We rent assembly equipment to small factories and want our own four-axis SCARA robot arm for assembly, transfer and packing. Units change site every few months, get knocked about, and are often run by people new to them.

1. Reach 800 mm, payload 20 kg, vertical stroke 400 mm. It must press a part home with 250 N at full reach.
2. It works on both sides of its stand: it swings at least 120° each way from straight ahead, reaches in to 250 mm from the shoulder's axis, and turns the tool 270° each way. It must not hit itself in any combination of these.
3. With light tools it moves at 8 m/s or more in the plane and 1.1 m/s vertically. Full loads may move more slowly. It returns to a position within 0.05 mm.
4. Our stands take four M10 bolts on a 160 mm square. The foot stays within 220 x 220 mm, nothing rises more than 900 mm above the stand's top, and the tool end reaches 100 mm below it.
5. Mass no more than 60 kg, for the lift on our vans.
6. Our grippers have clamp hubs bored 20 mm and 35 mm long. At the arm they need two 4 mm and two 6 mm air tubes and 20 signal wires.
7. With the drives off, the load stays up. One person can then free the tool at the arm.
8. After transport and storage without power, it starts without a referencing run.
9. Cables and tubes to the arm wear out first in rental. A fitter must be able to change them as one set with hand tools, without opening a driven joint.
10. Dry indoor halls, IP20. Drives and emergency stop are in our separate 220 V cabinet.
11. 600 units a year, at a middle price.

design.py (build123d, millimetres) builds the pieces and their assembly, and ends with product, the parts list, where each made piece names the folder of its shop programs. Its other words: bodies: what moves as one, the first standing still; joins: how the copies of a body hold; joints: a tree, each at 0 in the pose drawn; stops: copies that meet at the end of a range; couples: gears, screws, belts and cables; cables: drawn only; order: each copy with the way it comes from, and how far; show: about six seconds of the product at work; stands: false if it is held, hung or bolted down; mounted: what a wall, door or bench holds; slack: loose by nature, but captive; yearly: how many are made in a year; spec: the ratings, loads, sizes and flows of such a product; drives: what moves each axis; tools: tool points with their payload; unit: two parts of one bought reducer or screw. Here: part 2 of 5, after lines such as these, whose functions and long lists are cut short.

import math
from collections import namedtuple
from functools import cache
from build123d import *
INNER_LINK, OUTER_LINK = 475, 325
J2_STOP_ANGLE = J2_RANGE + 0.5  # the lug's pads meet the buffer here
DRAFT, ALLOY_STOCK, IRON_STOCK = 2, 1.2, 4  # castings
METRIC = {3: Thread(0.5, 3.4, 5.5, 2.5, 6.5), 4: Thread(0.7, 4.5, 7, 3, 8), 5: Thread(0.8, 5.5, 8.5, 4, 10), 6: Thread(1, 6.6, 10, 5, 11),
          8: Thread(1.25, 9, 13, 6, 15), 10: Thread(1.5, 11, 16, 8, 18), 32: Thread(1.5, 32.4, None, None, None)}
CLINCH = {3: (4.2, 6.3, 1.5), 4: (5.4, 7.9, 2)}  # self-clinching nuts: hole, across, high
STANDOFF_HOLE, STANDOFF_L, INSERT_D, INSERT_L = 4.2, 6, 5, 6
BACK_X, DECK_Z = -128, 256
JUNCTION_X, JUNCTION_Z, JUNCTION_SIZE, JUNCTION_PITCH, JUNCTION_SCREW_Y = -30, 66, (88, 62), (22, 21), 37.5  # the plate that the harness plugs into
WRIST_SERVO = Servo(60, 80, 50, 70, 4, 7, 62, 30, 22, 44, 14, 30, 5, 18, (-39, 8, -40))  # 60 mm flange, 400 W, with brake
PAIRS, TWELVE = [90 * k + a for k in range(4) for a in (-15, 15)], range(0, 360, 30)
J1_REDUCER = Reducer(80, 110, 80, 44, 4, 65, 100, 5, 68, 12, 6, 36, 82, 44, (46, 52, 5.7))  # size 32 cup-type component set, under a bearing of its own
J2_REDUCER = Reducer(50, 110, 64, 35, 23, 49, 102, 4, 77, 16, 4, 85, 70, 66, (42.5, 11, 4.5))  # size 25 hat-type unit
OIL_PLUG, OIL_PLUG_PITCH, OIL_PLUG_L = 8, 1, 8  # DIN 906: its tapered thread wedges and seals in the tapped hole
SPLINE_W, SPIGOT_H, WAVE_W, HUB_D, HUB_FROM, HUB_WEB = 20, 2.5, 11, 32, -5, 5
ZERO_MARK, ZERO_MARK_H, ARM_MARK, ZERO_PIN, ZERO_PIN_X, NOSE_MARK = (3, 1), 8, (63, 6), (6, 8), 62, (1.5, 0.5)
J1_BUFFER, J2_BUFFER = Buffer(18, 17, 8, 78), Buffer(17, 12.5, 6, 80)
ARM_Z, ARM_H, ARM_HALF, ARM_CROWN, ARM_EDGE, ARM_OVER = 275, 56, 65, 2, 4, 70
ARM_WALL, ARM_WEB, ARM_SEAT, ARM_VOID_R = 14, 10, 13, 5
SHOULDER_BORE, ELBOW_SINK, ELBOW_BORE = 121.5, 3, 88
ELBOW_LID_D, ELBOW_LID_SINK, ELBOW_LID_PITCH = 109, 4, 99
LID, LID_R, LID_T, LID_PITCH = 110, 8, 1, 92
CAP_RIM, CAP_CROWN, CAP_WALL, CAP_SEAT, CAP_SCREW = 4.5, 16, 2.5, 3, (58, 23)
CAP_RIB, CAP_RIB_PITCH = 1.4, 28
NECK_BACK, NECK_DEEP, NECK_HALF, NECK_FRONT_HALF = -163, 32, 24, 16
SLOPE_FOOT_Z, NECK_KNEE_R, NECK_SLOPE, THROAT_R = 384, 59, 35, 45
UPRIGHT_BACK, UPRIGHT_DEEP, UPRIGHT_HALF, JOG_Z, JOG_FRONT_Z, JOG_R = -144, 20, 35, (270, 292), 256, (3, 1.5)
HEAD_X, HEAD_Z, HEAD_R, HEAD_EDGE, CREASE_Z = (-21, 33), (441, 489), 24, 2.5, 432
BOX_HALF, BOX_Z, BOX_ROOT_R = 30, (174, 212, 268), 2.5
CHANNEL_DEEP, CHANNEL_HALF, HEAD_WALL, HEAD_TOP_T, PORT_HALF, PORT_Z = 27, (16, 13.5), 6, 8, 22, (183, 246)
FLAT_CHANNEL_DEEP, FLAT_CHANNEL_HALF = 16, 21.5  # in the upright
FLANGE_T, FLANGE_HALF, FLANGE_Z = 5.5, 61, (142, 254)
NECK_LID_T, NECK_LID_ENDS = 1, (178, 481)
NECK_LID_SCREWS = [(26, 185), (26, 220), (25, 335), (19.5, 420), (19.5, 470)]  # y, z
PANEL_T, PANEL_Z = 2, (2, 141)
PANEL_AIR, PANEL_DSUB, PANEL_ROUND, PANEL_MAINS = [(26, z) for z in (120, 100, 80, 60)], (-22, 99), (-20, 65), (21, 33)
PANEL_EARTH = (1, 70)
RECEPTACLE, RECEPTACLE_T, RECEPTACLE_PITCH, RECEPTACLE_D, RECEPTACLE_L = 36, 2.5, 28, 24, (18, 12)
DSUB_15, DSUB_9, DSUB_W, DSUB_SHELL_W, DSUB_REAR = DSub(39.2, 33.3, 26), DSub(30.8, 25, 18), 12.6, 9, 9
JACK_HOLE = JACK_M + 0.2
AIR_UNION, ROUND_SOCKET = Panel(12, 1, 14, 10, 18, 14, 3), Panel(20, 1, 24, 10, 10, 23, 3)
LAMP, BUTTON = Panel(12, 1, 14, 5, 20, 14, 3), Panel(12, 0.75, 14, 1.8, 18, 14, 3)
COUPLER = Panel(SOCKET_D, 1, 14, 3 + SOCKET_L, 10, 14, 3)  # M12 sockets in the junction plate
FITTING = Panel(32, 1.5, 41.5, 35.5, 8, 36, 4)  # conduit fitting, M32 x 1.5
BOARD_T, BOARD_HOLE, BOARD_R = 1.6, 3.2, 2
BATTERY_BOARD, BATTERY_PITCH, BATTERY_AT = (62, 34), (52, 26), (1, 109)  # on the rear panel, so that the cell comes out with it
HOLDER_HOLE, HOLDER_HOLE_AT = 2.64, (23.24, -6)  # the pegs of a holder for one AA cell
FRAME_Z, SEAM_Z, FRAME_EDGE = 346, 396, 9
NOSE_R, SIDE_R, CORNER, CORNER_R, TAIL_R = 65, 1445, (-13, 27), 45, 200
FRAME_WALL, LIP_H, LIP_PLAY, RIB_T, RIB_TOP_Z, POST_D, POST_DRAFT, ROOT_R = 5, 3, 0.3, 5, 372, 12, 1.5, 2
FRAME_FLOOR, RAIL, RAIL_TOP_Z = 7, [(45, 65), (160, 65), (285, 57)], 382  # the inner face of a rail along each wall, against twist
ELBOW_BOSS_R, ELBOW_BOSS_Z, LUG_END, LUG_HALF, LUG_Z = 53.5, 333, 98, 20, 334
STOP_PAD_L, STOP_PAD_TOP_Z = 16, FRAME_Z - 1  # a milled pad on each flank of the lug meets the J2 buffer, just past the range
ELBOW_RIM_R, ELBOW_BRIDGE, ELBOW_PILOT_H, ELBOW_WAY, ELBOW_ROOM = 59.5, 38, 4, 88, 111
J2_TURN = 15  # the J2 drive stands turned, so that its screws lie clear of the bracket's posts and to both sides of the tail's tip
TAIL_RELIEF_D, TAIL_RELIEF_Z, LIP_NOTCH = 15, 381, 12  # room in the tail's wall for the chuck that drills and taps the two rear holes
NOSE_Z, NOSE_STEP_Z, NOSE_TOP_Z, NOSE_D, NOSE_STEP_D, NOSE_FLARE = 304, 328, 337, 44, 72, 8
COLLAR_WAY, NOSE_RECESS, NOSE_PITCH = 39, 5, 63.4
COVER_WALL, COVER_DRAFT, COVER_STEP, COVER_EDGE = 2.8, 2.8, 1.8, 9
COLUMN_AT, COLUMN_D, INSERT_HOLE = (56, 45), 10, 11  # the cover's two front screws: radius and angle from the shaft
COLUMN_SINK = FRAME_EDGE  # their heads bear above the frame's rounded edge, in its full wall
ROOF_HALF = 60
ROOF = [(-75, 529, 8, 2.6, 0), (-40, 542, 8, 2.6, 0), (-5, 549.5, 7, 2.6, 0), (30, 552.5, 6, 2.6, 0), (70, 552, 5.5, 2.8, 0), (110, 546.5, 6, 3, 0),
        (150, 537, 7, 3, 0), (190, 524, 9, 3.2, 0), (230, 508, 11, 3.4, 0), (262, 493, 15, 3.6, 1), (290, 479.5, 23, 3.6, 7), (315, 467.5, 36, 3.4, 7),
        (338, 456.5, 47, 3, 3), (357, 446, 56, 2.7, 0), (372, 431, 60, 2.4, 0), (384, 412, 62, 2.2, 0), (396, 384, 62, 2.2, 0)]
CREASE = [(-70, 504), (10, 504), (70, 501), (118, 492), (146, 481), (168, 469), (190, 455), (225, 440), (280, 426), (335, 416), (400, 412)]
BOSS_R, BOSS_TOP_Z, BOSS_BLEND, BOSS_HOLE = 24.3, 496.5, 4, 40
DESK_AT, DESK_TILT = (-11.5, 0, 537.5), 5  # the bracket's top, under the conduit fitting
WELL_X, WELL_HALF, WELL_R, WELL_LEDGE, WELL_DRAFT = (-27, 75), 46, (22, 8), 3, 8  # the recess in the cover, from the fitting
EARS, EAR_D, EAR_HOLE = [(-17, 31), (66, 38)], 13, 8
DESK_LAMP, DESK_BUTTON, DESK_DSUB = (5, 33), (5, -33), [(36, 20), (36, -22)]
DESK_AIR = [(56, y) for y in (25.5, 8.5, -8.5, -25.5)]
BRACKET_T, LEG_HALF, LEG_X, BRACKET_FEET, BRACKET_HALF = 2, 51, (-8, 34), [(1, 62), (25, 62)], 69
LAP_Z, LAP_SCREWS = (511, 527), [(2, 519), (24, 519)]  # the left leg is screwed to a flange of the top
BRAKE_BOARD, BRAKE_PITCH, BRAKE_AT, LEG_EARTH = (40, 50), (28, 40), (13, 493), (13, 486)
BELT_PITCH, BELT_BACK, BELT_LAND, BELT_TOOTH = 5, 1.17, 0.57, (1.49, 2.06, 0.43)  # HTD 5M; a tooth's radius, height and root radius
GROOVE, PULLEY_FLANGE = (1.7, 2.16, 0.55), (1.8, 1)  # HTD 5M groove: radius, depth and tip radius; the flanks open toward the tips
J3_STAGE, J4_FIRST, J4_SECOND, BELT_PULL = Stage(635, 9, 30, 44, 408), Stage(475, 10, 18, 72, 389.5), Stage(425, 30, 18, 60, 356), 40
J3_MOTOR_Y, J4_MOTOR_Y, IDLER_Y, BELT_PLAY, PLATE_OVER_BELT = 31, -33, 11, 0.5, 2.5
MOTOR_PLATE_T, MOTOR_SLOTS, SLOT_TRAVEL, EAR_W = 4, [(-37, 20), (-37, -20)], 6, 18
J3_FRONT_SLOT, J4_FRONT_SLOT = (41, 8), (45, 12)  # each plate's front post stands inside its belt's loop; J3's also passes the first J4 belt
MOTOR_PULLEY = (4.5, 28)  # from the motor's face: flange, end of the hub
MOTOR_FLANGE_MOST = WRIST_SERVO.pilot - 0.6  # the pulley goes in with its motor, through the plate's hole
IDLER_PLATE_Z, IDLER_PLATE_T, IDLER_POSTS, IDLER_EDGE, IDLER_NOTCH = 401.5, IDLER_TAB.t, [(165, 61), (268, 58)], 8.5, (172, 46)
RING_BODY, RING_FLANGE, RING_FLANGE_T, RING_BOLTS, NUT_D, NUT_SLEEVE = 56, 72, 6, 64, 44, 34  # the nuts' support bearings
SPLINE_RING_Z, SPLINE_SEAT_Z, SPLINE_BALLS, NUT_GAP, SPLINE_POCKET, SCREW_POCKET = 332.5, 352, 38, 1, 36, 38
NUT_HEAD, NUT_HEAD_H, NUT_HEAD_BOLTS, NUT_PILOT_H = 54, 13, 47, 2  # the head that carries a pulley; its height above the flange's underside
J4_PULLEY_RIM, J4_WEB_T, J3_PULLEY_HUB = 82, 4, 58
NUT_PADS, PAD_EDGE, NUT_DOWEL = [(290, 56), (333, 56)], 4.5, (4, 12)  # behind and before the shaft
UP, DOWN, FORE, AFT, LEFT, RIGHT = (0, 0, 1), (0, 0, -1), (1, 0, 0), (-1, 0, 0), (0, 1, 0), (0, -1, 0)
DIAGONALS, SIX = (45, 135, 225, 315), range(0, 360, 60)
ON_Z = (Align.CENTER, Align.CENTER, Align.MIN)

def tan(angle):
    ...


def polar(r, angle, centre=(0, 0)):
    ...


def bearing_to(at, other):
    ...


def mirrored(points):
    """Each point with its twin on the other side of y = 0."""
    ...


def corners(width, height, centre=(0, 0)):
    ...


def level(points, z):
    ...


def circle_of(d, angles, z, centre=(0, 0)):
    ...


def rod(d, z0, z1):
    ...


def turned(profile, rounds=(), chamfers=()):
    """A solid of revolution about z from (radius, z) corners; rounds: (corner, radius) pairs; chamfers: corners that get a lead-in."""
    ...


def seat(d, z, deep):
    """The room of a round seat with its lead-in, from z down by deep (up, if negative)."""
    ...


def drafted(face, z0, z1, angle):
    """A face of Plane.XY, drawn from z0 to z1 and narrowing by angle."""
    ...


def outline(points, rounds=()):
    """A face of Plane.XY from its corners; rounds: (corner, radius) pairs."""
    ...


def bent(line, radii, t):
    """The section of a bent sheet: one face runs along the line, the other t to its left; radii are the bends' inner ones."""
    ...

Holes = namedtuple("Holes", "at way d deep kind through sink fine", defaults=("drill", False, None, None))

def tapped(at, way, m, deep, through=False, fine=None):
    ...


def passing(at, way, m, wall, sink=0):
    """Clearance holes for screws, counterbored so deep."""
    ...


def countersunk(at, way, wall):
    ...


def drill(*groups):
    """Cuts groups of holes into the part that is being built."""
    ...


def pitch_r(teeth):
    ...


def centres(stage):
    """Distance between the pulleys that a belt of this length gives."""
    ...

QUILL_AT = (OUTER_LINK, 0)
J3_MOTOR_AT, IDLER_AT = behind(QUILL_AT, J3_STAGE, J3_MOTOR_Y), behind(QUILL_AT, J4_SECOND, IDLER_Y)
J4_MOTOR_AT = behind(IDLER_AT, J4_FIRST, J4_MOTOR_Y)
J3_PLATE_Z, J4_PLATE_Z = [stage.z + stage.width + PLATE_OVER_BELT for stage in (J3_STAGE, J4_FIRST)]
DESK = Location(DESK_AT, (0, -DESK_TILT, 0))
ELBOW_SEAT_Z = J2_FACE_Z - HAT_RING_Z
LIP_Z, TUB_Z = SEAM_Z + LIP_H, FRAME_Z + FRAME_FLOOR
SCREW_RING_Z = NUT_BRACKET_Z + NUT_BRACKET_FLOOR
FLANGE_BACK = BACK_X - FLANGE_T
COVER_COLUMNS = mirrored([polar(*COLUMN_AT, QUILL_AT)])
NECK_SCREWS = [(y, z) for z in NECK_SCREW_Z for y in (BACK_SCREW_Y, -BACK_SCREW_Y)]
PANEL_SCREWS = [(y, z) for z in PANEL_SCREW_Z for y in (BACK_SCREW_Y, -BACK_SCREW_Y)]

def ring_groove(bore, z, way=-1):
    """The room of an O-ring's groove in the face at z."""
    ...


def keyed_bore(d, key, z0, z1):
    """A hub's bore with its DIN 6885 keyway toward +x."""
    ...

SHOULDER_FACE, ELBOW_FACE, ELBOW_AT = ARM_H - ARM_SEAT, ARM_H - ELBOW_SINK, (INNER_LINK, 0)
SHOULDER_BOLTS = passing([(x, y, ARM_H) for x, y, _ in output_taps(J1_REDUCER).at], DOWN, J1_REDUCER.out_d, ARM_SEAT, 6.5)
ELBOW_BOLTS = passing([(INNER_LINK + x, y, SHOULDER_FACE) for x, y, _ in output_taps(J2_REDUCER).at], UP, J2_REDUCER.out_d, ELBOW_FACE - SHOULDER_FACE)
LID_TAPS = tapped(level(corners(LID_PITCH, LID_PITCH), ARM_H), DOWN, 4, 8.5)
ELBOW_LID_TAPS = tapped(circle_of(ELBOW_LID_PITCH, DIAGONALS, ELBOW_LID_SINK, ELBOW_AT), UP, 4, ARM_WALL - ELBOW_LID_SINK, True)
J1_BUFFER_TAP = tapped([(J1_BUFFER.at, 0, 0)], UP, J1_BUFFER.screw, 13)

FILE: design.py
J2_BUFFER_TAP = tapped([(INNER_LINK - J2_BUFFER.at, 0, ARM_H)], DOWN, J2_BUFFER.screw, 11.5)
OIL_TAP = tapped([(0, 0, ARM_H)], DOWN, OIL_PLUG, ARM_SEAT - SPIGOT_H, True, OIL_PLUG_PITCH)  # J1's oil is filled here
ARM_PIN_HOLE = Holes([(INNER_LINK + ZERO_PIN_X, 0, ARM_H)], DOWN, ZERO_PIN[0], ARM_H, "ream", True)
CAP_SCREWS = corners(2 * CAP_SCREW[0], 2 * CAP_SCREW[1])
END_TAPS = [tapped([(x, y, ARM_H / 2 + z) for y, z in CAP_SCREWS], way, 3, 8) for x, way in ((-ARM_OVER, FORE), (INNER_LINK + ARM_OVER, AFT))]


def arm_section(inset=0.0):
    """The inner arm's outline, with crowned sides, about its middle."""
    half, high = ARM_HALF - inset, ARM_H / 2 - inset
    with BuildSketch() as section:
        with BuildLine():
            for side in (1, -1):
                ThreePointArc((side * (half - ARM_CROWN), high), (side * half, 0), (side * (half - ARM_CROWN), -high))
                Line((half - ARM_CROWN, side * high), (ARM_CROWN - half, side * high))
        make_face()
        fillet(section.vertices(), ARM_EDGE - inset)
    return section.face()


def arm_profile():
    """The extrusion: two voids and a web."""
    wide = ARM_HALF - ARM_WALL - ARM_WEB / 2
    with BuildSketch() as profile:
        add(arm_section())
        with GridLocations(wide + ARM_WEB, 0, 2, 1):
            RectangleRounded(wide, ARM_H - 2 * ARM_WALL, ARM_VOID_R, mode=Mode.SUBTRACT)
    return profile.face()


def make_inner_arm():
    with BuildPart() as arm:
        extrude(Plane((-ARM_OVER, 0, ARM_H / 2), LEFT, FORE) * arm_profile(), INNER_LINK + 2 * ARM_OVER, dir=FORE)
        add([seat(SHOULDER_BORE, 0, -SHOULDER_FACE), seat(J1_REDUCER.spigot, SHOULDER_FACE, -SPIGOT_H - 0.5), ring_groove(J1_REDUCER.out_ring, SHOULDER_FACE, 1)], mode=Mode.SUBTRACT)
        with Locations(ELBOW_AT):
            add([seat(J2_REDUCER.spigot, ARM_H, ELBOW_SINK), ring_groove(J2_REDUCER.out_ring, ELBOW_FACE)], mode=Mode.SUBTRACT)
            add([rod(ELBOW_BORE, 0, SHOULDER_FACE), seat(ELBOW_LID_D + 1, 0, -ELBOW_LID_SINK)], mode=Mode.SUBTRACT)
        drill(SHOULDER_BOLTS, ELBOW_BOLTS, LID_TAPS, ELBOW_LID_TAPS, J1_BUFFER_TAP, J2_BUFFER_TAP, OIL_TAP, ARM_PIN_HOLE, *END_TAPS)
        with BuildSketch():  # zero mark
            with Locations((0, ARM_MARK[0] + 5)):
                SlotOverall(10, ZERO_MARK[0], rotation=90)
        extrude(amount=ARM_MARK[1], mode=Mode.SUBTRACT)
    return arm.part


LID_BOLTS = passing(level(corners(LID_PITCH, LID_PITCH), LID_T), DOWN, 4, LID_T)
ELBOW_LID_BOLTS = passing(circle_of(ELBOW_LID_PITCH, DIAGONALS, 0), UP, 4, LID_T)


def make_shoulder_lid():
    with BuildPart() as lid:
        with BuildSketch():
            RectangleRounded(LID, LID, LID_R)
        extrude(amount=LID_T)
        drill(LID_BOLTS)
    return lid.part


def make_elbow_lid():
    with BuildPart() as lid:
        Cylinder(ELBOW_LID_D / 2, LID_T, align=ON_Z)
        drill(ELBOW_LID_BOLTS)
    return lid.part


def cap_body(inset=0.0):
    """An end cap's outside, or the room in it; z points out of the arm."""
    with BuildPart() as cap:
        add(drafted(arm_section(inset), 0, CAP_CROWN + 1, 1))
        with BuildSketch(Plane.XZ):
            with BuildLine():
                arc = ThreePointArc((-ARM_HALF, CAP_RIM - inset), (0, CAP_CROWN - inset), (ARM_HALF, CAP_RIM - inset))
                Polyline(arc @ 1, (ARM_HALF + 1, -1), (-ARM_HALF - 1, -1), arc @ 0)
            make_face()
        extrude(amount=ARM_H, both=True, mode=Mode.INTERSECT)
        if not inset:
            fillet(cap.faces().sort_by(Axis.Z)[-1].edges(), 1)
    return cap.part


def cap_room():
    """The hollow of an end cap, less the screws' bosses and the ribs."""
    with BuildPart() as room:
        add(cap_body(CAP_WALL))
        with Locations(*CAP_SCREWS):
            Cone(4.8, 5.2, CAP_CROWN, align=ON_Z, mode=Mode.SUBTRACT)
        with BuildSketch(Plane.XZ):
            with GridLocations(CAP_RIB_PITCH, 0, 3, 1):
                Polygon((-CAP_RIB / 2, 5), (CAP_RIB / 2, 5), (CAP_RIB / 2 + 0.15, CAP_CROWN), (-CAP_RIB / 2 - 0.15, CAP_CROWN), align=None)
        extrude(amount=ARM_H, both=True, mode=Mode.SUBTRACT)
    return room.part


CAP_BOLTS = Holes(level(CAP_SCREWS, CAP_CROWN), DOWN, METRIC[3].clear, CAP_CROWN, "drill", True, (6, CAP_CROWN - CAP_SEAT))


def make_end_cap():
    with BuildPart() as cap:
        add(cap_body())
        add(cap_room(), mode=Mode.SUBTRACT)
        with Locations(*level(CAP_SCREWS, CAP_SEAT)):
            Cone(CAP_BOLTS.sink[0] / 2, CAP_BOLTS.sink[0] / 2 + 0.2, 8, align=ON_Z, mode=Mode.SUBTRACT)
            Hole(CAP_BOLTS.d / 2)
    return cap.part


# ================================================================ gooseneck, in the robot's own frame
def neck_z(x):
    """Height of the gooseneck's sloping back."""
    return SLOPE_FOOT_Z + (x - NECK_BACK) * tan(NECK_SLOPE)


def neck_back(z):
    """The point of the gooseneck's back at this height, off the jog and the knee, and the way into it."""
    if z < BOX_Z[1]:
        low, high = Vector(FLANGE_BACK, 0, BOX_Z[0]), Vector(NECK_BACK, 0, BOX_Z[1])
        along = (high - low).normalized()
        return (low + along * (z - low.Z) / along.Z).X, (along.Z, 0, -along.X)
    if z < neck_z(UPRIGHT_BACK):
        return NECK_BACK if z < JOG_Z[0] else UPRIGHT_BACK, FORE
    return NECK_BACK + (z - SLOPE_FOOT_Z) / tan(NECK_SLOPE), tuple(Vector(tan(NECK_SLOPE), 0, -1).normalized())


NECK_CORNERS = [(NECK_BACK, JOG_Z[0]), (UPRIGHT_BACK, JOG_Z[1]), (UPRIGHT_BACK, neck_z(UPRIGHT_BACK))]  # x, z of the back: the jog's two ends and the knee
NECK_ROUNDS = list(zip(NECK_CORNERS, (*JOG_R, NECK_KNEE_R)))
KNEE_TURN, KNEE_SHARES = 90 - NECK_SLOPE, [k / 8 for k in range(9)]
NECK_LID_TAPS = [tapped(mirrored([(neck_back(z)[0], y, z)]), neck_back(z)[1], 3, 6) for y, z in NECK_LID_SCREWS]
NECK_BOLTS = passing([(FLANGE_BACK, *at) for at in NECK_SCREWS], FORE, 5, FLANGE_T)
FITTING_TAP = tapped([(0, 0, HEAD_Z[1])], DOWN, FITTING.thread, HEAD_TOP_T + 5, True)


def knee_point(share, upright_deep=0, slope_deep=0):
    """x, z a share of the way round the knee, on a line that runs so deep under the back of the upright and of the slope."""
    x, r = UPRIGHT_BACK + upright_deep, NECK_KNEE_R - slope_deep
    corner_z = neck_z(x) - slope_deep / math.cos(math.radians(NECK_SLOPE))
    return polar(r, 180 - share * KNEE_TURN, (x + r, corner_z - r * tan(KNEE_TURN / 2)))


def knee_half(share, upright_half=UPRIGHT_HALF, slope_half=NECK_HALF):
    """Half the back's width, which blends round the knee from the upright's to the slope's."""
    return slope_half + (upright_half - slope_half) * math.cos(share * math.pi / 2) ** 2


def neck_section(back, front, back_half, front_half):
    """A trapezoid across the gooseneck, from x, z of its back to x, z of its front; it runs on a little behind the back."""
    way, spare = Vector(front[0] - back[0], 0, front[1] - back[1]), 1
    rear, ahead = mirrored([(-spare, back_half + (back_half - front_half) * spare / way.length)]), mirrored([(way.length, front_half)])
    return Plane((back[0], 0, back[1]), way, way.cross(Vector(LEFT))) * outline([rear[1], ahead[1], ahead[0], rear[0]], [(at, 3) for at in ahead])


def neck_leg(deep, back_half, front_half, flat_deep, flat_half, root_half, low_z, top_x):
    """The gooseneck's leg or its channel: out of the box, forward by the jog, up the flat upright, round the knee and up the slope."""
    knee = [neck_section(knee_point(share), knee_point(share, flat_deep, deep), knee_half(share, flat_half, back_half), front_half) for share in KNEE_SHARES]
    root, upright = neck_section(NECK_CORNERS[0], (NECK_BACK + deep, JOG_FRONT_Z), root_half, front_half), knee_point(0)[1] - JOG_Z[1]
    top = (top_x, neck_z(top_x))
    side_view = [(NECK_BACK, FLANGE_Z[0]), *NECK_CORNERS, top, polar(2 * deep, NECK_SLOPE - 90, top), (top_x, FLANGE_Z[0])]
    with BuildPart() as leg:
        extrude(root, JOG_FRONT_Z - low_z, dir=DOWN)
        loft([root, knee[0].moved(Pos(0, 0, -upright))], ruled=True)
        extrude(knee[0], upright, dir=DOWN)
        loft(knee)
        extrude(knee[-1], math.dist(knee_point(1), top) + deep, dir=Vector(1, 0, tan(NECK_SLOPE)).normalized())
        extrude(Plane.XZ * outline(side_view, NECK_ROUNDS), FLANGE_HALF, both=True, mode=Mode.INTERSECT)  # the back, and the end in the head
    return leg.part


def across(view, x0, half0, x1, half1):
    """A side view made solid, half0 to each side at x0 and half1 at x1."""
    box = view.bounding_box()
    ends = [(x, half0 + (half1 - half0) * (x - x0) / (x1 - x0)) for x in (box.min.X - 1, box.max.X + 1)]
    with BuildPart() as body:
        extrude(Plane.XZ * view, 80, both=True)
        add(drafted(outline([(x, -half) for x, half in ends] + ends[::-1]), box.min.Y - 1, box.max.Y + 1, 0), mode=Mode.INTERSECT)
    return body.part

@cache
def neck_outside():
    """The gooseneck as cast, drawn along x, with stock on the head and the flange."""
    top = HEAD_Z[1] + ALLOY_STOCK
    heel, chin = (neck_back(CREASE_Z)[0], CREASE_Z), (HEAD_X[1], HEAD_Z[0])
    head = outline([heel, chin, (HEAD_X[1], top), (HEAD_X[0], top + (HEAD_X[1] - HEAD_X[0]) * tan(DRAFT)), (HEAD_X[0], neck_z(HEAD_X[0]))], [(chin, HEAD_R)])
    jaw, under = (chin[1] - heel[1]) / (chin[0] - heel[0]), NECK_DEEP / math.cos(math.radians(NECK_SLOPE))
    run = under / (tan(NECK_SLOPE) - jaw)
    x, z = heel[0] + run, heel[1] + run * jaw + 0.1  # where the leg's front meets the head
    throat = outline([(x - 16, z - 16 * tan(NECK_SLOPE)), (x, z), (x + 20, z + 20 * jaw), (x + 20, z + 8), (x - 16, z + 8)], [((x, z), THROAT_R)])
    belly = (NECK_BACK, BOX_Z[1])
    box = outline([(FLANGE_BACK + 1, BOX_Z[0]), (FLANGE_BACK + 1, FLANGE_Z[1]), (FLANGE_BACK, FLANGE_Z[1]), (NECK_BACK, BOX_Z[2]), belly, (FLANGE_BACK, BOX_Z[0])], [(belly, 3)])
    root, toe = (FLANGE_BACK, BOX_HALF + 1.1), BOX_ROOT_R + 0.5  # where the box stands on the flange
    cove = outline([root, (root[0] - toe, root[1] - 0.2), (root[0] + 1, BOX_HALF - 1), (root[0] + 0.1, root[1] + toe)], [(root, BOX_ROOT_R)])
    with BuildPart() as neck:
        add(across(head, heel[0], NECK_HALF, HEAD_X[1], NECK_HALF - 2.3))
        fillet(neck.edges().filter_by(lambda e: abs(e.center().Y) > 1 and e.center().X > HEAD_X[1] - HEAD_R), HEAD_EDGE)
        add(neck_leg(NECK_DEEP, NECK_HALF, NECK_FRONT_HALF, UPRIGHT_DEEP, UPRIGHT_HALF, BOX_HALF, PORT_Z[1], HEAD_X[0] - 10))
        add(across(throat, x - 16, NECK_FRONT_HALF - 1.5, x + 20, NECK_FRONT_HALF - 2.8))
        add(across(box, NECK_BACK, BOX_HALF, FLANGE_BACK, BOX_HALF + 1.1))
        with BuildSketch(Plane.YZ.offset(FLANGE_BACK)):
            with Locations((0, sum(FLANGE_Z) / 2)):
                RectangleRounded(2 * FLANGE_HALF, FLANGE_Z[1] - FLANGE_Z[0], 3)
        extrude(amount=FLANGE_T + ALLOY_STOCK, taper=DRAFT)
        blend = drafted(cove, BOX_Z[0] + 2 * BOX_ROOT_R, FLANGE_Z[1] - 1, 0)
        add([blend, blend.mirror(Plane.XZ)])
    return neck.part


@cache
def neck_room():
    """The harness's way, open toward the back: port, channel and the pocket in the head."""
    back, end, roof = neck_back(CREASE_Z)[0], HEAD_X[1] - HEAD_WALL, HEAD_Z[1] - HEAD_TOP_T
    chin = (end, HEAD_Z[0] + HEAD_WALL)
    pocket = outline([(back, CREASE_Z + HEAD_WALL + 3), chin, (end, roof - 0.5), (back, roof + 2)], [(chin, HEAD_R - HEAD_WALL)])
    with BuildPart() as room:
        add(across(pocket, back, CHANNEL_HALF[0] + 0.8, end, CHANNEL_HALF[0] - 1.4))
        fillet(room.edges().filter_by(lambda e: e.center().X > back + 1), 2)
        add(neck_leg(CHANNEL_DEEP, *CHANNEL_HALF, FLAT_CHANNEL_DEEP, FLAT_CHANNEL_HALF, FLAT_CHANNEL_HALF, PORT_Z[1] - 20, HEAD_X[0] - 25))
        for x, half, low, high in ((BACK_X + ALLOY_STOCK, PORT_HALF - 1, *PORT_Z), (NECK_BACK, PORT_HALF, PORT_Z[0] - 1, BOX_Z[2] - 6)):
            with BuildSketch(Plane.YZ.offset(x)):
                with Locations((0, (low + high) / 2)):
                    RectangleRounded(2 * half, high - low, 6)
        loft(ruled=True)
    return room.part


def make_gooseneck():
    with BuildPart() as neck:
        add(neck_outside())
        add(neck_room(), mode=Mode.SUBTRACT)
        with Locations((BACK_X, 0, FLANGE_Z[0] - 1)):  # flange and head are faced
            Box(10, 200, FLANGE_Z[1] - FLANGE_Z[0] + 2, align=(Align.MIN, Align.CENTER, Align.MIN), mode=Mode.SUBTRACT)
        split(bisect_by=Plane.XY.offset(HEAD_Z[1]), keep=Keep.BOTTOM)
        drill(*NECK_LID_TAPS, NECK_BOLTS, FITTING_TAP)
    return neck.part


NECK_LID_LINE = [(neck_back(NECK_LID_ENDS[0])[0], NECK_LID_ENDS[0]), (NECK_BACK, BOX_Z[1]), *NECK_CORNERS, (neck_back(NECK_LID_ENDS[1])[0], NECK_LID_ENDS[1])]
NECK_LID_RADII = (1, 1, 1, NECK_KNEE_R)
NECK_LID_BOLTS = [passing([tuple(Vector(at) - Vector(taps.way) * NECK_LID_T) for at in taps.at], taps.way, 3, NECK_LID_T) for taps in NECK_LID_TAPS]


def make_gooseneck_lid():
    with BuildPart() as lid:
        extrude(Plane.XZ * bent(NECK_LID_LINE, NECK_LID_RADII, NECK_LID_T), FLANGE_HALF, both=True)
        with BuildSketch(Plane.YZ):  # it widens up the jog, and narrows round the knee
            with BuildLine():
                edge = Spline(*[(knee_half(share), knee_point(share, -NECK_LID_T / 2, -NECK_LID_T / 2)[1]) for share in KNEE_SHARES], tangents=[(0, 1), (0, 1)])
                Polyline(edge @ 1, (NECK_HALF, HEAD_Z[1]), (0, HEAD_Z[1]), (0, 0), (BOX_HALF, 0), (BOX_HALF, JOG_Z[0]), (UPRIGHT_HALF, JOG_Z[1]), edge @ 0)
            make_face()
            mirror(about=Plane.YZ)
        extrude(amount=200, dir=AFT, mode=Mode.INTERSECT)
        drill(*NECK_LID_BOLTS)
    return lid.part


# ================================================================ rear panel; seen from behind, x is the robot's -y, y its z, and z = 0 lies on the pedestal
PANEL = Location(Plane((BACK_X, 0, 0), RIGHT, AFT))


def on_panel(at, turn=0):
    return Location((-at[0], at[1], PANEL_T), turn)


def receptacle_places():
    """Motor power and brakes on +y, encoders on -y."""
    return [on_panel((side * PANEL_MAINS[0], PANEL_MAINS[1])) for side in (1, -1)]


def dsub_screws(dsub, place):
    return [tuple((place * Pos(side * dsub.pitch / 2, 0)).position) for side in (1, -1)]


def dsub_cutout(dsub):
    with BuildSketch() as cutout:
        RectangleRounded(dsub.shell + 1, DSUB_SHELL_W + 1, 2)
    return cutout.face()


PANEL_BOLTS = passing([(-y, z, PANEL_T) for y, z in PANEL_SCREWS], DOWN, 4, PANEL_T)
RECEPTACLE_SCREWS = [at for place in receptacle_places() for at in level(corners(RECEPTACLE_PITCH, RECEPTACLE_PITCH, tuple(place.position)), PANEL_T)]
PANEL_CLINCH = Holes(RECEPTACLE_SCREWS, DOWN, CLINCH[3][0], PANEL_T, "drill", True)
PANEL_JACKS = Holes(dsub_screws(DSUB_15, on_panel(PANEL_DSUB, 90)), DOWN, JACK_HOLE, PANEL_T, "drill", True)
PANEL_STANDOFFS = Holes([tuple(on_panel(at).position) for at in corners(*BATTERY_PITCH[::-1], BATTERY_AT)], DOWN, STANDOFF_HOLE, PANEL_T, "drill", True)
PANEL_STUD = Holes([tuple(on_panel(PANEL_EARTH).position)], DOWN, 4, PANEL_T, "drill", True)


def panel_flat():
    with BuildSketch() as flat:
        with Locations((0, sum(PANEL_Z) / 2)):
            RectangleRounded(2 * FLANGE_HALF, PANEL_Z[1] - PANEL_Z[0], 3)
        for places, d in (([on_panel(at) for at in PANEL_AIR], AIR_UNION.thread), ([on_panel(PANEL_ROUND)], ROUND_SOCKET.thread), (receptacle_places(), RECEPTACLE_D)):
            with Locations(*[tuple(place.position)[:2] for place in places]):
                Circle(d / 2 + 0.15, mode=Mode.SUBTRACT)
        with Locations(Pos(0, 0, -PANEL_T) * on_panel(PANEL_DSUB, 90)):
            add(dsub_cutout(DSUB_15), mode=Mode.SUBTRACT)
    return flat.face()


def make_rear_panel():
    with BuildPart() as panel:
        extrude(panel_flat(), PANEL_T, dir=UP)
        drill(PANEL_BOLTS, PANEL_CLINCH, PANEL_JACKS, PANEL_STANDOFFS, PANEL_STUD)
    return panel.part


JUNCTION = Location(Plane((JUNCTION_X, 0, JUNCTION_Z), RIGHT, AFT))
JUNCTION_BOLTS = passing([(side * JUNCTION_SCREW_Y, 0, PANEL_T) for side in (1, -1)], DOWN, 4, PANEL_T)
JUNCTION_LINES = [f"J{joint} {kind}" for kind in ("power", "encoder") for joint in (2, 3, 4)] + ["brakes", "user 15", "user 9"]
COUPLER_AT = {name: ((k // 3 - 1) * JUNCTION_PITCH[0], (1 - k % 3) * JUNCTION_PITCH[1]) for k, name in enumerate(JUNCTION_LINES)}


def make_junction_plate():
    """Carries the sockets that the harness plugs into."""
    with BuildPart() as plate:
        with BuildSketch():
            RectangleRounded(*JUNCTION_SIZE, 3)
            with Locations(*COUPLER_AT.values()):
                Circle(COUPLER.thread / 2 + 0.15, mode=Mode.SUBTRACT)
        extrude(amount=PANEL_T)
        drill(JUNCTION_BOLTS)
    return plate.part


def board_holes(pitch):
    return Holes(level(corners(*pitch), BOARD_T), DOWN, BOARD_HOLE, BOARD_T, "drill", True)


def bare_board(size, pitch):
    with BuildPart() as board:
        with BuildSketch():
            RectangleRounded(*size, BOARD_R)
        extrude(amount=BOARD_T)
        drill(board_holes(pitch))
    return board.part


def make_battery_board():
    with BuildPart() as board:
        add(bare_board(BATTERY_BOARD, BATTERY_PITCH))
        with Locations(HOLDER_HOLE_AT, -Vector(HOLDER_HOLE_AT)):
            Hole(HOLDER_HOLE / 2)
    return board.part


def make_brake_board():
    return bare_board(BRAKE_BOARD, BRAKE_PITCH)


# ================================================================ outer arm's frame and cover; x from the elbow, z as in the robot
def plan_arcs(inset=0.0):
    """The outer arm from above: (start, middle, end) of six tangent arcs, anticlockwise."""
    corner, nose = Vector(*CORNER), Vector(OUTER_LINK, 0)
    span, a, b = (nose - corner).length, SIDE_R - CORNER_R, SIDE_R - NOSE_R
    along = (a * a - b * b + span * span) / (2 * span)
    way = (nose - corner) / span
    side = corner + way * along + Vector(way.Y, -way.X) * math.sqrt(a * a - along * along)
    tail = Vector(CORNER[0] + math.sqrt((TAIL_R - CORNER_R) ** 2 - CORNER[1] ** 2), 0)
    ways = [Vector(1, 0), (nose - side).normalized(), (corner - side).normalized(), (corner - tail).normalized(), Vector(-1, 0)]
    at = lambda centre, r, way: tuple(centre + way.normalized() * (r - inset))[:2]
    left = [at(nose, NOSE_R, ways[0]), at(nose, NOSE_R, ways[1]), at(side, SIDE_R, ways[1] + ways[2]), at(corner, CORNER_R, ways[2]),
            at(corner, CORNER_R, ways[2] + ways[3]), at(corner, CORNER_R, ways[3]), at(tail, TAIL_R, ways[4])]
    loop = left[1:] + [(x, -y) for x, y in left[-2::-1]] + left[1:2]
    return [loop[k:k + 3] for k in range(0, 12, 2)]


def plan(inset=0.0):
    return Face(Wire([Edge.make_three_point_arc(*arc) for arc in plan_arcs(inset)]))


def plan_wall(inset, z0, z1, lean):
    """The plan from z0 to z1, inset so much at the seam and leaning in toward the top by an angle."""
    return Solid.make_loft([plan(inset + (z - SEAM_Z) * tan(lean)).outer_wire().moved(Pos(0, 0, z)) for z in (z0, z1)], ruled=True)


def plate_posts(at, front):
    return [(at[0] + x, at[1] + y) for x, y in MOTOR_SLOTS + [front]]


J3_POSTS, J4_POSTS = plate_posts(J3_MOTOR_AT, J3_FRONT_SLOT), plate_posts(J4_MOTOR_AT, J4_FRONT_SLOT)
POST_TAPS = [tapped(level(J3_POSTS, J3_PLATE_Z), DOWN, 5, 13), tapped(level(J4_POSTS, J4_PLATE_Z), DOWN, 5, 13),
             tapped(level(mirrored(IDLER_POSTS), IDLER_PLATE_Z), DOWN, 5, 13)]
PAD_X = (NUT_PADS[0][0] + NUT_PADS[1][0]) / 2
PAD_TAPS = tapped(level(mirrored(NUT_PADS), LIP_Z), DOWN, 4, 11.5)
PAD_DOWELS = Holes(level(mirrored([(PAD_X, NUT_PADS[0][1])]), LIP_Z), DOWN, NUT_DOWEL[0], NUT_DOWEL[1] / 2, "ream")
FEET_TAPS = tapped(level(mirrored(BRACKET_FEET), LIP_Z), DOWN, 4, 10)
ELBOW_TAPS = tapped(circle_of(J2_REDUCER.bolts, [angle + J2_TURN for angle in TWELVE], ELBOW_SEAT_Z), DOWN, J2_REDUCER.screw, 8.5)
TAIL_RELIEFS = mirrored([polar(J2_REDUCER.bolts / 2, 180 - J2_TURN)])
LUG_PIN_HOLE = Holes([(ZERO_PIN_X, 0, LUG_Z)], UP, *ZERO_PIN, "ream")
STOP_PAD_X, STOP_PAD_Y = polar(J2_BUFFER.at, 180 - J2_STOP_ANGLE, (0, -J2_BUFFER.d / 2))  # where the buffer touches
RING_TAPS = tapped(circle_of(RING_BOLTS, SIX, SPLINE_SEAT_Z, QUILL_AT), DOWN, 4, SPLINE_SEAT_Z - NOSE_TOP_Z, True)
NOSE_ANGLES = (90, 210, 330)
NOSE_TAPS = tapped(circle_of(NOSE_PITCH, NOSE_ANGLES, NOSE_TOP_Z, QUILL_AT), UP, 3, 8)
COLUMN_BOLTS = passing(level(COVER_COLUMNS, FRAME_Z), UP, 4, LIP_Z - FRAME_Z, COLUMN_SINK)


def post(start, end, d, top, stock=0.0):
    """A post, or a wall from start to end, that blends out of the floor and is d across at its top."""
    floor, run = TUB_Z - 0.05, Vector(end) - Vector(start)
    root = (d / 2 + (top - floor) * tan(POST_DRAFT), floor)
    toe = root[0] + ROOT_R + 0.5
    side = Plane.YZ * outline([(0, FRAME_Z), (toe, FRAME_Z), (toe, floor), root, (d / 2 - stock * tan(POST_DRAFT), top + stock), (0, top + stock)], [(root, ROOT_R)])
    with BuildPart() as wall:
        revolve(side, Axis.Z, 180 if run.length else 360)
        if run.length:
            mirror(about=Plane.YZ.offset(run.length / 2))
            extrude([side, side.rotate(Axis.Z, 180)], run.length, dir=FORE)
    return wall.part.moved(Location((*start, 0), bearing_to(start, end)))


def frame_fittings(stock):
    """All that stands in the tub, with stock on the seats: the reducer's rim, posts, pads, rails and ribs."""
    to_wall = lambda at: (at[0], math.copysign(90, at[1]))
    rear_x, idler_x = (J3_MOTOR_AT[0] + J4_MOTOR_AT[0]) / 2 + MOTOR_SLOTS[0][0], IDLER_POSTS[0][0]
    rim_z, wide = ELBOW_SEAT_Z + ELBOW_PILOT_H, 30
    with BuildPart() as inside:
        add(post((0, 0), (0, 0), 2 * ELBOW_RIM_R, rim_z))
        add(post((-ELBOW_RIM_R, -ELBOW_BRIDGE + 15), (-ELBOW_RIM_R, ELBOW_BRIDGE - 15), wide, rim_z))
        add([post(at[:2], at[:2], POST_D, at[2], stock) for taps in POST_TAPS for at in taps.at])
        for side, rear_post in ((1, J3_POSTS[0]), (-1, J4_POSTS[1])):
            add(post(*[(x, side * (y - PAD_EDGE + wide / 2)) for x, y in NUT_PADS], wide, LIP_Z, stock))
            rail = [(x, side * (y + wide / 2)) for x, y in RAIL]
            add([post(start, end, wide + k / 5, RAIL_TOP_Z) for k, (start, end) in enumerate(zip(rail, rail[1:]))])
            add(post(rear_post, (idler_x, -side * IDLER_POSTS[0][1]), RIB_T, RIB_TOP_Z))
        add([post(at, to_wall(at), RIB_T + 2, LIP_Z - 2) for at in mirrored(IDLER_POSTS)])
        add([post(at, to_wall(at), POST_D, LIP_Z, stock) for at in mirrored(BRACKET_FEET)])
        add([post(at, (2 * at[0] - OUTER_LINK, 2 * at[1]), COLUMN_D, LIP_Z, stock) for at in COVER_COLUMNS])
        add([post((x, -90), (x, 90), RIB_T, RIB_TOP_Z) for x in (rear_x, idler_x)])
        add(plan_wall(FRAME_WALL - 0.5, FRAME_Z + 3, J3_PLATE_Z + 5, -DRAFT), mode=Mode.INTERSECT)
    return inside.part


def frame_outside(stock):
    """The frame from below, with stock on its rim and nose: tub, elbow boss, stop lug and nose boss."""
    with BuildPart() as frame:
        add(plan_wall(0, FRAME_Z, LIP_Z + stock, -DRAFT))
        fillet(frame.edges().group_by(Axis.Z)[0], FRAME_EDGE)
        r = ELBOW_BOSS_R
        add(turned([(0, ELBOW_BOSS_Z), (r, ELBOW_BOSS_Z), (r + 0.4, FRAME_Z - 4), (r + 3.8, FRAME_Z + 1), (r + 4.2, FRAME_Z + 10), (0, FRAME_Z + 10)], [((r + 0.4, FRAME_Z - 4), 8)]))
        with BuildSketch(Plane.XY.offset(FRAME_Z + 1)):
            with Locations(((LUG_END + r - 8) / 2, 0)):
                RectangleRounded(LUG_END - r + 8, 2 * LUG_HALF + 1, 3)
            with Locations((STOP_PAD_X, 0)):
                RectangleRounded(STOP_PAD_L, 2 * (STOP_PAD_Y + ALLOY_STOCK) + 1, 2)
        extrude(amount=LUG_Z - FRAME_Z - 1, taper=DRAFT)
        r, low = NOSE_STEP_D / 2, NOSE_TOP_Z - stock
        with Locations(QUILL_AT):
            add(turned([(0, low), (r - stock * tan(DRAFT), low), (r + 0.3, FRAME_Z), (r + 10, FRAME_Z), (r + 10, FRAME_Z + 1), (0, FRAME_Z + 1)], [((r + 0.3, FRAME_Z), NOSE_FLARE)]))
    return frame.part


def frame_body(stock):
    """The frame before its bores."""
    with BuildPart() as tub:
        add(plan_wall(FRAME_WALL, TUB_Z, LIP_Z + 5, -DRAFT))
        fillet(tub.edges().group_by(Axis.Z)[0], FRAME_EDGE - FRAME_WALL)
    with BuildPart() as frame:
        add(frame_outside(stock))
        add(tub.part, mode=Mode.SUBTRACT)
        add(frame_fittings(stock))
    return frame.part


def make_outer_frame():
    with BuildPart() as frame:
        add(frame_body(0))
        with BuildSketch(Plane.XY.offset(SEAM_Z)):  # the step that the cover stands on
            add(plan(-2))
            add(plan(COVER_WALL + LIP_PLAY), mode=Mode.SUBTRACT)
        extrude(amount=LIP_H, mode=Mode.SUBTRACT)
        add([rod(ELBOW_ROOM, ELBOW_SEAT_Z + ELBOW_PILOT_H, LIP_Z), rod(J2_REDUCER.flange, ELBOW_SEAT_Z, LIP_Z), rod(ELBOW_WAY, ELBOW_BOSS_Z, ELBOW_SEAT_Z)], mode=Mode.SUBTRACT)
        with Locations(*TAIL_RELIEFS):
            add(rod(TAIL_RELIEF_D, TAIL_RELIEF_Z, LIP_Z), mode=Mode.SUBTRACT)
        with Locations(*level(TAIL_RELIEFS, SEAM_Z)):  # the lip is cut away over each relief
            Box(TAIL_RELIEF_D, LIP_NOTCH, LIP_H, align=(Align.MAX, Align.CENTER, Align.MIN), mode=Mode.SUBTRACT)
        with Locations(QUILL_AT):
            add([rod(RING_FLANGE + 2, SPLINE_SEAT_Z, TUB_Z), seat(RING_BODY, SPLINE_SEAT_Z, SPLINE_SEAT_Z - NOSE_TOP_Z)], mode=Mode.SUBTRACT)
        with Locations(*mirrored([(STOP_PAD_X, STOP_PAD_Y + 2, STOP_PAD_TOP_Z)])):  # the stop pads are faced
            Box(STOP_PAD_L + 2, 4, STOP_PAD_TOP_Z - ELBOW_BOSS_Z, align=(Align.CENTER, Align.CENTER, Align.MAX), mode=Mode.SUBTRACT)
        drill(*POST_TAPS, PAD_TAPS, PAD_DOWELS, FEET_TAPS, ELBOW_TAPS, LUG_PIN_HOLE, RING_TAPS, NOSE_TAPS, COLUMN_BOLTS)
    return frame.part


NOSE_H, NOSE_STEP = NOSE_TOP_Z - NOSE_Z, NOSE_STEP_Z - NOSE_Z
NOSE_BOLTS = passing(circle_of(NOSE_PITCH, NOSE_ANGLES, NOSE_STEP - 3), UP, 3, NOSE_H - NOSE_STEP + 3, 6.3)
NOSE_OUTSIDE = [(NOSE_D / 2, 0), (NOSE_D / 2, NOSE_STEP), (NOSE_STEP_D / 2, NOSE_STEP), (NOSE_STEP_D / 2, NOSE_H)]


def make_nose():
    """Covers the spline nut's end and lets the lower collar in."""
    with BuildPart() as nose:
        add(turned([(0, 0), *NOSE_OUTSIDE, (0, NOSE_H)], [(NOSE_OUTSIDE[1], NOSE_FLARE)], [NOSE_OUTSIDE[0], NOSE_OUTSIDE[2]]))
        add([seat(COLLAR_WAY, 0, -NOSE_H), seat(RING_BODY + 0.2, NOSE_H, NOSE_RECESS)], mode=Mode.SUBTRACT)
        drill(NOSE_BOLTS)
        Box(NOSE_MARK[0], NOSE_D, NOSE_MARK[1], align=(Align.CENTER, Align.MAX, Align.MIN), mode=Mode.SUBTRACT)
    return nose.part


@cache
def roof(inset=0.0):
    """All that lies under the cover's roof, or under its inner face."""
    if inset:
        top = roof().faces().sort_by(Axis.Z)[-1]
        grid = [[(p := top.position_at(u / 48, v / 20)) - (n := top.normal_at(p)) * math.copysign(inset, n.Z) for v in range(21)] for u in range(49)]
    else:
        rails = [Edge.make_spline([(x, y, z - fall * (abs(y) / ROOF_HALF) ** full - hollow * math.exp(-(y / 30) ** 2)) for x, z, fall, full, hollow in ROOF],
                                  parameters=[row[0] for row in ROOF]) for y in range(-84, 85, 12)]
        grid = [[Vector(rail.geom_adaptor().Value(ROOF[0][0] + (ROOF[-1][0] - ROOF[0][0]) * u / 48)) for rail in rails] for u in range(49)]
    return Solid.extrude(Face.make_surface_from_array_of_points(grid, tol=0.05, min_deg=3, max_deg=3), (0, 0, -400))


@cache
def cover_body(inset=0.0):
    """The cover's outside, or with the wall as inset the room in it: a domed top, a band that stands proud below the crease, and the shaft's boss."""
    with BuildPart() as dome:
        add(plan_wall(COVER_STEP + inset, FRAME_Z, 570, COVER_DRAFT))
        add(roof(inset), mode=Mode.INTERSECT)
        fillet(dome.faces().sort_by(Axis.Z)[-1].edges(), COVER_EDGE - inset)
        r, low = BOSS_R - inset, BOSS_TOP_Z - 80
        with Locations((*QUILL_AT, low)):
            Cone(r + 80 * tan(2), r + inset * tan(2), BOSS_TOP_Z - inset - low, align=ON_Z)
        fillet([e for e in dome.edges(Select.NEW) if e.geom_type not in (GeomType.CIRCLE, GeomType.LINE)], BOSS_BLEND + inset)
    with BuildPart() as band:
        add(plan_wall(inset, FRAME_Z, 570, COVER_DRAFT))
        with BuildSketch(Plane.XZ):
            with BuildLine():
                crease = Spline(*[(x, z - inset * (1.15 if 100 < x < 230 else 1)) for x, z in CREASE])
                Polyline(crease @ 1, (CREASE[-1][0], SEAM_Z), (CREASE[0][0], SEAM_Z), crease @ 0)
            make_face()
        extrude(amount=100, both=True, mode=Mode.INTERSECT)
    with BuildPart() as cover:
        add(dome.part)
        split(bisect_by=Plane.XY.offset(SEAM_Z))
        add(band.part)
    return cover.part


def well(inset=0.0):
    """The outline of the recess in the cover's top, about the conduit fitting."""
    rear, front = mirrored([(WELL_X[0] + inset, WELL_HALF - inset)]), mirrored([(WELL_X[1] - inset, WELL_HALF - inset)])
    return outline([rear[1], front[1], front[0], rear[0]], [(at, WELL_R[0] - inset) for at in rear] + [(at, WELL_R[1] - inset) for at in front])


@cache
def cover_room():
    """The room in the cover, less the recess's tub and the two bosses for inserts."""
    with BuildPart() as room:
        add(cover_body(COVER_WALL))
        add(drafted(well(0.4 - COVER_WALL), 0, 20, -WELL_DRAFT).moved(DESK), mode=Mode.SUBTRACT)
        for at in COVER_COLUMNS:
            with BuildSketch() as foot:
                SlotCenterPoint((1.5 * at[0] - OUTER_LINK / 2, 1.5 * at[1]), at, COLUMN_D - 1)
            add(drafted(foot.face(), LIP_Z, LIP_Z + 40, -1), mode=Mode.SUBTRACT)
    return room.part


EAR_BOLTS = Holes(level(mirrored(EARS), COVER_WALL), DOWN, EAR_HOLE, COVER_WALL, "drill", True)


def cover_openings():
    """The recess, the window in its floor with four ears, and the shaft's hole."""
    with BuildSketch() as window:
        add(well(WELL_LEDGE))
        with Locations(*mirrored(EARS)):
            Circle(EAR_D / 2, mode=Mode.SUBTRACT)
        for x, y in mirrored(EARS):
            with Locations((x + math.copysign(10, x), y + math.copysign(10, y))):
                Rectangle(20 + EAR_D, 20, mode=Mode.SUBTRACT)
                Rectangle(20, 20 + EAR_D, mode=Mode.SUBTRACT)
        with Locations(*mirrored(EARS)):
            Circle(EAR_HOLE / 2)
    with BuildPart() as openings:
        add(drafted(well(), COVER_WALL, 25, -WELL_DRAFT).moved(DESK))
        extrude([face.moved(Pos(0, 0, -1) * DESK) for face in window.faces()], COVER_WALL + 2, dir=UP)
        with Locations(QUILL_AT):
            add(rod(BOSS_HOLE, BOSS_TOP_Z - COVER_WALL - 1, BOSS_TOP_Z + 1))
    return openings.part

def cover_inserts():
    """The cored holes for two heat-set inserts, with room for the screws' tips."""
    r = INSERT_D / 2
    return [turned([(0, 0), (r, 0), (r, INSERT_L), (r - 0.2, INSERT_L), (r - 0.3, INSERT_HOLE), (0, INSERT_HOLE)]).moved(Pos(*at, LIP_Z)) for at in COVER_COLUMNS]


def make_cover():
    with BuildPart() as cover:
        add(cover_body())
        add([cover_room(), cover_openings(), *cover_inserts()], mode=Mode.SUBTRACT)
    return cover.part


# ================================================================ conduit bracket, in the frame's coordinates
def on_desk(at, turn=0):
    return DESK * Location((*at, 0), turn)


def on_leg(at, side):
    """A place on the inner face of the leg on this side; z points inward and y up."""
    return Location(Plane((at[0], LEFT_LEG_Y if side > 0 else -LEG_HALF, at[1]), (side, 0, 0), (0, -side, 0)))


LEFT_LEG_Y = LEG_HALF + BRACKET_T
DESK_DOWN = tuple(-Plane(DESK).z_dir)
DSUB_PLACES = [(dsub, on_desk(at, 90)) for dsub, at in zip((DSUB_15, DSUB_9), DESK_DSUB)]
DESK_JACKS = Holes([at for dsub, place in DSUB_PLACES for at in dsub_screws(dsub, place)], DESK_DOWN, JACK_HOLE, BRACKET_T, "drill", True)
DESK_CLINCH = Holes([tuple(on_desk(at).position) for at in mirrored(EARS)], DESK_DOWN, CLINCH[4][0], BRACKET_T, "drill", True)
LEFT_FOOT, RIGHT_FOOT = [passing([(x, side * y, LIP_Z + BRACKET_T) for x, y in BRACKET_FEET], DOWN, 4, BRACKET_T) for side in (1, -1)]
BRAKE_SCREWS = corners(*BRAKE_PITCH, BRAKE_AT)
LEG_STANDOFFS = Holes([(x, -LEG_HALF, z) for x, z in BRAKE_SCREWS], RIGHT, STANDOFF_HOLE, BRACKET_T, "drill", True)
LAP_CLINCH = Holes([(x, LEG_HALF, z) for x, z in LAP_SCREWS], LEFT, CLINCH[4][0], BRACKET_T, "drill", True)
LAP_BOLTS = passing([(x, LEFT_LEG_Y + BRACKET_T, z) for x, z in LAP_SCREWS], RIGHT, 4, BRACKET_T)
LEG_STUD = Holes([(LEG_EARTH[0], LEFT_LEG_Y, LEG_EARTH[1])], LEFT, 4, BRACKET_T, "drill", True)
LEG_ROOT = [(x - DESK_AT[0]) / math.cos(math.radians(DESK_TILT)) for x in LEG_X]  # where the legs leave the top, along it
BEND_Y = LEG_HALF - BRACKET_T  # all bends have an inner radius of one thickness


def desk_flat():
    """The bracket's top, about the conduit fitting, with its cut-outs."""
    with BuildSketch() as flat:
        add(well(-1.5))
        with Locations((sum(LEG_ROOT) / 2, 0)):
            Rectangle(LEG_ROOT[1] - LEG_ROOT[0], 2 * BEND_Y)
        for places, d in (([(0, 0)], FITTING.thread), (DESK_AIR, AIR_UNION.thread), ([DESK_LAMP], LAMP.thread), ([DESK_BUTTON], BUTTON.thread)):
            with Locations(*places):
                Circle(d / 2 + 0.15, mode=Mode.SUBTRACT)
        for dsub, at in zip((DSUB_15, DSUB_9), DESK_DSUB):
            with Locations(Location((*at, 0), 90)):
                add(dsub_cutout(dsub), mode=Mode.SUBTRACT)
    return flat.face()


def leg_corners(side):
    """The left flange's or the right leg's flat part as (x, z): its two corners under the top's bend, then the two lower ones."""
    high = [(DESK * Pos(u, 0, -2 * BRACKET_T)).position for u in LEG_ROOT]
    return [(p.X, p.Z) for p in high] + [(x, LAP_Z[0] if side > 0 else LIP_Z + 2 * BRACKET_T) for x in LEG_X[::-1]]


def foot_section(y, top):
    """A left leg from this height down, with its foot, seen along x."""
    return Plane.YZ.offset(LEG_X[0]) * bent([(y, top), (y, LIP_Z), (BRACKET_HALF, LIP_Z)], [BRACKET_T], BRACKET_T)


def make_conduit_bracket():
    t = BRACKET_T
    with BuildPart() as bracket:
        extrude(desk_flat().moved(DESK), t, dir=DESK_DOWN)
        for side in (1, -1):
            with BuildSketch(Plane(DESK * Location(Plane.YZ.offset(LEG_ROOT[0])))):  # the bend from the top
                with Locations((side * BEND_Y, -2 * t)):
                    Circle(2 * t)
                    Circle(t, mode=Mode.SUBTRACT)
                    Rectangle(2 * t, 2 * t, align=(Align.MIN if side > 0 else Align.MAX, Align.MIN), mode=Mode.INTERSECT)
            extrude(amount=LEG_ROOT[1] - LEG_ROOT[0])
            extrude(Plane.XZ.offset(-side * LEG_HALF) * outline(leg_corners(side)), t, dir=(0, side, 0))
        extrude(foot_section(LEG_HALF, LIP_Z + 2 * t + 0.01).mirror(Plane.XZ), LEG_X[1] - LEG_X[0], dir=FORE)
        drill(DESK_JACKS, DESK_CLINCH, RIGHT_FOOT, LEG_STANDOFFS, LAP_CLINCH)
    return bracket.part


def make_bracket_leg():
    with BuildPart() as leg:
        extrude(foot_section(LEFT_LEG_Y, LAP_Z[1]), LEG_X[1] - LEG_X[0], dir=FORE)
        drill(LEFT_FOOT, LAP_BOLTS, LEG_STUD)
    return leg.part


# ================================================================ belt drives
def tip_r(teeth):
    return pitch_r(teeth) - BELT_LAND


def flange_r(teeth):
    return tip_r(teeth) + PULLEY_FLANGE[0]


def toothed(teeth):
    """A pulley's outline: HTD 5M grooves with rounded tips, the first toward +x."""
    (r, deep, round_r), tip = GROOVE, tip_r(teeth)
    bottom, rounds = tip - deep + r, tip - round_r
    half = math.degrees(math.acos((bottom ** 2 + rounds ** 2 - (r + round_r) ** 2) / (2 * bottom * rounds)))
    edges = []
    for angle in [360 * k / teeth for k in range(teeth)]:
        centre, lips = Vector(polar(bottom, angle)), [Vector(polar(rounds, angle + side * half)) for side in (-1, 1)]
        tips = [lip * tip / rounds for lip in lips]
        flanks = [centre + (lip - centre) * r / (r + round_r) for lip in lips]
        edges += [Edge.make_three_point_arc(a, lip + (a + b - 2 * lip).normalized() * round_r, b) for a, b, lip in zip(tips, flanks, lips)]
        edges += [Edge.make_three_point_arc(flanks[0], polar(tip - deep, angle), flanks[1]),
                  Edge.make_three_point_arc(tips[1], polar(tip, angle + 180 / teeth), polar(tip, angle + 360 / teeth - half))]
    return Face(Wire(edges))


def teeth_of(teeth, z0, z1):
    return drafted(toothed(teeth), z0, z1, 0)


def first_tooth(stage, big_at, small_at, big_turn):
    """How far along the belt from the big pulley's far side its first tooth lies, when that pulley is turned so."""
    return math.radians(big_turn - bearing_to(small_at, big_at)) * pitch_r(stage.big) % BELT_PITCH


def small_turn(stage, big_at, small_at, big_turn):
    """How far the small pulley stands turned, so that its grooves take the belt's teeth."""
    ahead = (first_tooth(stage, big_at, small_at, big_turn) - stage.length / 2) % BELT_PITCH
    return (bearing_to(big_at, small_at) + math.degrees(ahead / pitch_r(stage.small))) % (360 / stage.small)


def make_belt(stage, first):
    """The big pulley is at the origin, the small one toward -x."""
    r, big, span = pitch_r(stage.small), pitch_r(stage.big), centres(stage)
    wrap = math.pi / 2 + math.asin((big - r) / span)
    run = span * math.sin(wrap)

    def point(s, out):
        s %= stage.length
        if s > stage.length / 2:
            x, y = point(stage.length - s, out)
            return x, -y
        if s < big * wrap:
            return polar(big + out, math.degrees(s / big))
        if s < big * wrap + run:
            return polar(s - big * wrap, math.degrees(wrap) + 90, polar(big + out, math.degrees(wrap)))
        return polar(r + out, math.degrees(wrap + (s - big * wrap - run) / r), (-span, 0))

    tooth_r, high, root_r = BELT_TOOTH
    land = 0.08 - BELT_LAND
    centre, root = land - high + tooth_r, tooth_r + root_r
    side = [(root, land), polar(root_r, 135, (root, land - root_r)), (tooth_r, (centre + land - root_r) / 2)]
    tooth = [(-along, out) for along, out in side] + [(0, land - high)] + side[::-1]
    teeth = [[point(first + k * BELT_PITCH + along, out) for along, out in tooth] for k in range(stage.length // BELT_PITCH)]
    inside = [Edge.make_three_point_arc(*at[k:k + 3]) for at in teeth for k in (0, 2, 4)] + [Edge.make_line(a[-1], b[0]) for a, b in zip(teeth, teeth[1:] + teeth[:1])]
    marks = [big * wrap, big * wrap + run, stage.length / 2, -big * wrap - run, -big * wrap, 0]
    back = [point(s, BELT_BACK) for s in marks]
    with BuildPart() as belt:
        with BuildSketch():
            with BuildLine():
                Line(back[0], back[1])
                ThreePointArc(back[1], back[2], back[3])
                Line(back[3], back[4])
                ThreePointArc(back[4], back[5], back[0])
            make_face()
            add(Face(Wire(inside)), mode=Mode.SUBTRACT)
        extrude(amount=stage.width)
    return belt.part


def teeth_end(stage):
    """Of a motor's pulley, from the motor's face."""
    return MOTOR_PLATE_T + PLATE_OVER_BELT + stage.width + 1


def pulley_set_screw(stage):
    hub = tip_r(stage.small) - GROOVE[1] - 0.6 if stage.small < 20 else 14
    return Holes([(0, hub, (teeth_end(stage) + MOTOR_PULLEY[1]) / 2)], RIGHT, 4, hub - WRIST_SERVO.shaft / 2 + 1, "tap", True)


def motor_flange(stage):
    return min(2 * flange_r(stage.small), MOTOR_FLANGE_MOST)


def make_motor_pulley(stage):
    """A pulley with one flange, ordered with bore, keyway and set screw, in its motor's coordinates."""
    (low, top), mid = MOTOR_PULLEY, teeth_end(stage)
    with BuildPart() as pulley:
        add([rod(motor_flange(stage), low, low + PULLEY_FLANGE[1]), teeth_of(stage.small, low, mid), rod(2 * pulley_set_screw(stage).at[0][1], mid, top)])
        add(keyed_bore(WRIST_SERVO.shaft + 0.02, WRIST_SERVO.key, low, top), mode=Mode.SUBTRACT)
        drill(pulley_set_screw(stage))
    return pulley.part


J4_PULLEY_Z, J4_PULLEY_H = J4_SECOND.z - BELT_PLAY, J4_SECOND.width + 2 * BELT_PLAY
J4_WEB = [SPLINE_SEAT_Z + NUT_HEAD_H - J4_PULLEY_Z + up for up in (-NUT_PILOT_H, 0, J4_WEB_T)]  # underside, the face on the nut, top
J4_PULLEY_BOLTS = countersunk(circle_of(NUT_HEAD_BOLTS, SIX, J4_WEB[2]), DOWN, J4_WEB_T)
J3_PULLEY_Z = SCREW_RING_Z + NUT_HEAD_H - NUT_PILOT_H
J3_TEETH = (J3_STAGE.z - BELT_PLAY - J3_PULLEY_Z, J3_STAGE.z + J3_STAGE.width + 2 * BELT_PLAY - J3_PULLEY_Z)
J3_PULLEY_BOLTS = passing(circle_of(NUT_HEAD_BOLTS, DIAGONALS, J3_TEETH[1]), DOWN, 4, J3_TEETH[1] - NUT_PILOT_H)


def make_j4_pulley():
    """The pinion's two flanges guide its belt."""
    with BuildPart() as pulley:
        extrude(toothed(J4_SECOND.big), J4_PULLEY_H, dir=UP)
        add([seat(J4_PULLEY_RIM, 0, -J4_WEB[0]), seat(NUT_HEAD, J4_WEB[0], -NUT_PILOT_H), seat(J4_PULLEY_RIM, J4_PULLEY_H, J4_PULLEY_H - J4_WEB[2]),
             rod(SPLINE_POCKET, 0, J4_PULLEY_H)], mode=Mode.SUBTRACT)
        drill(J4_PULLEY_BOLTS)
    return pulley.part
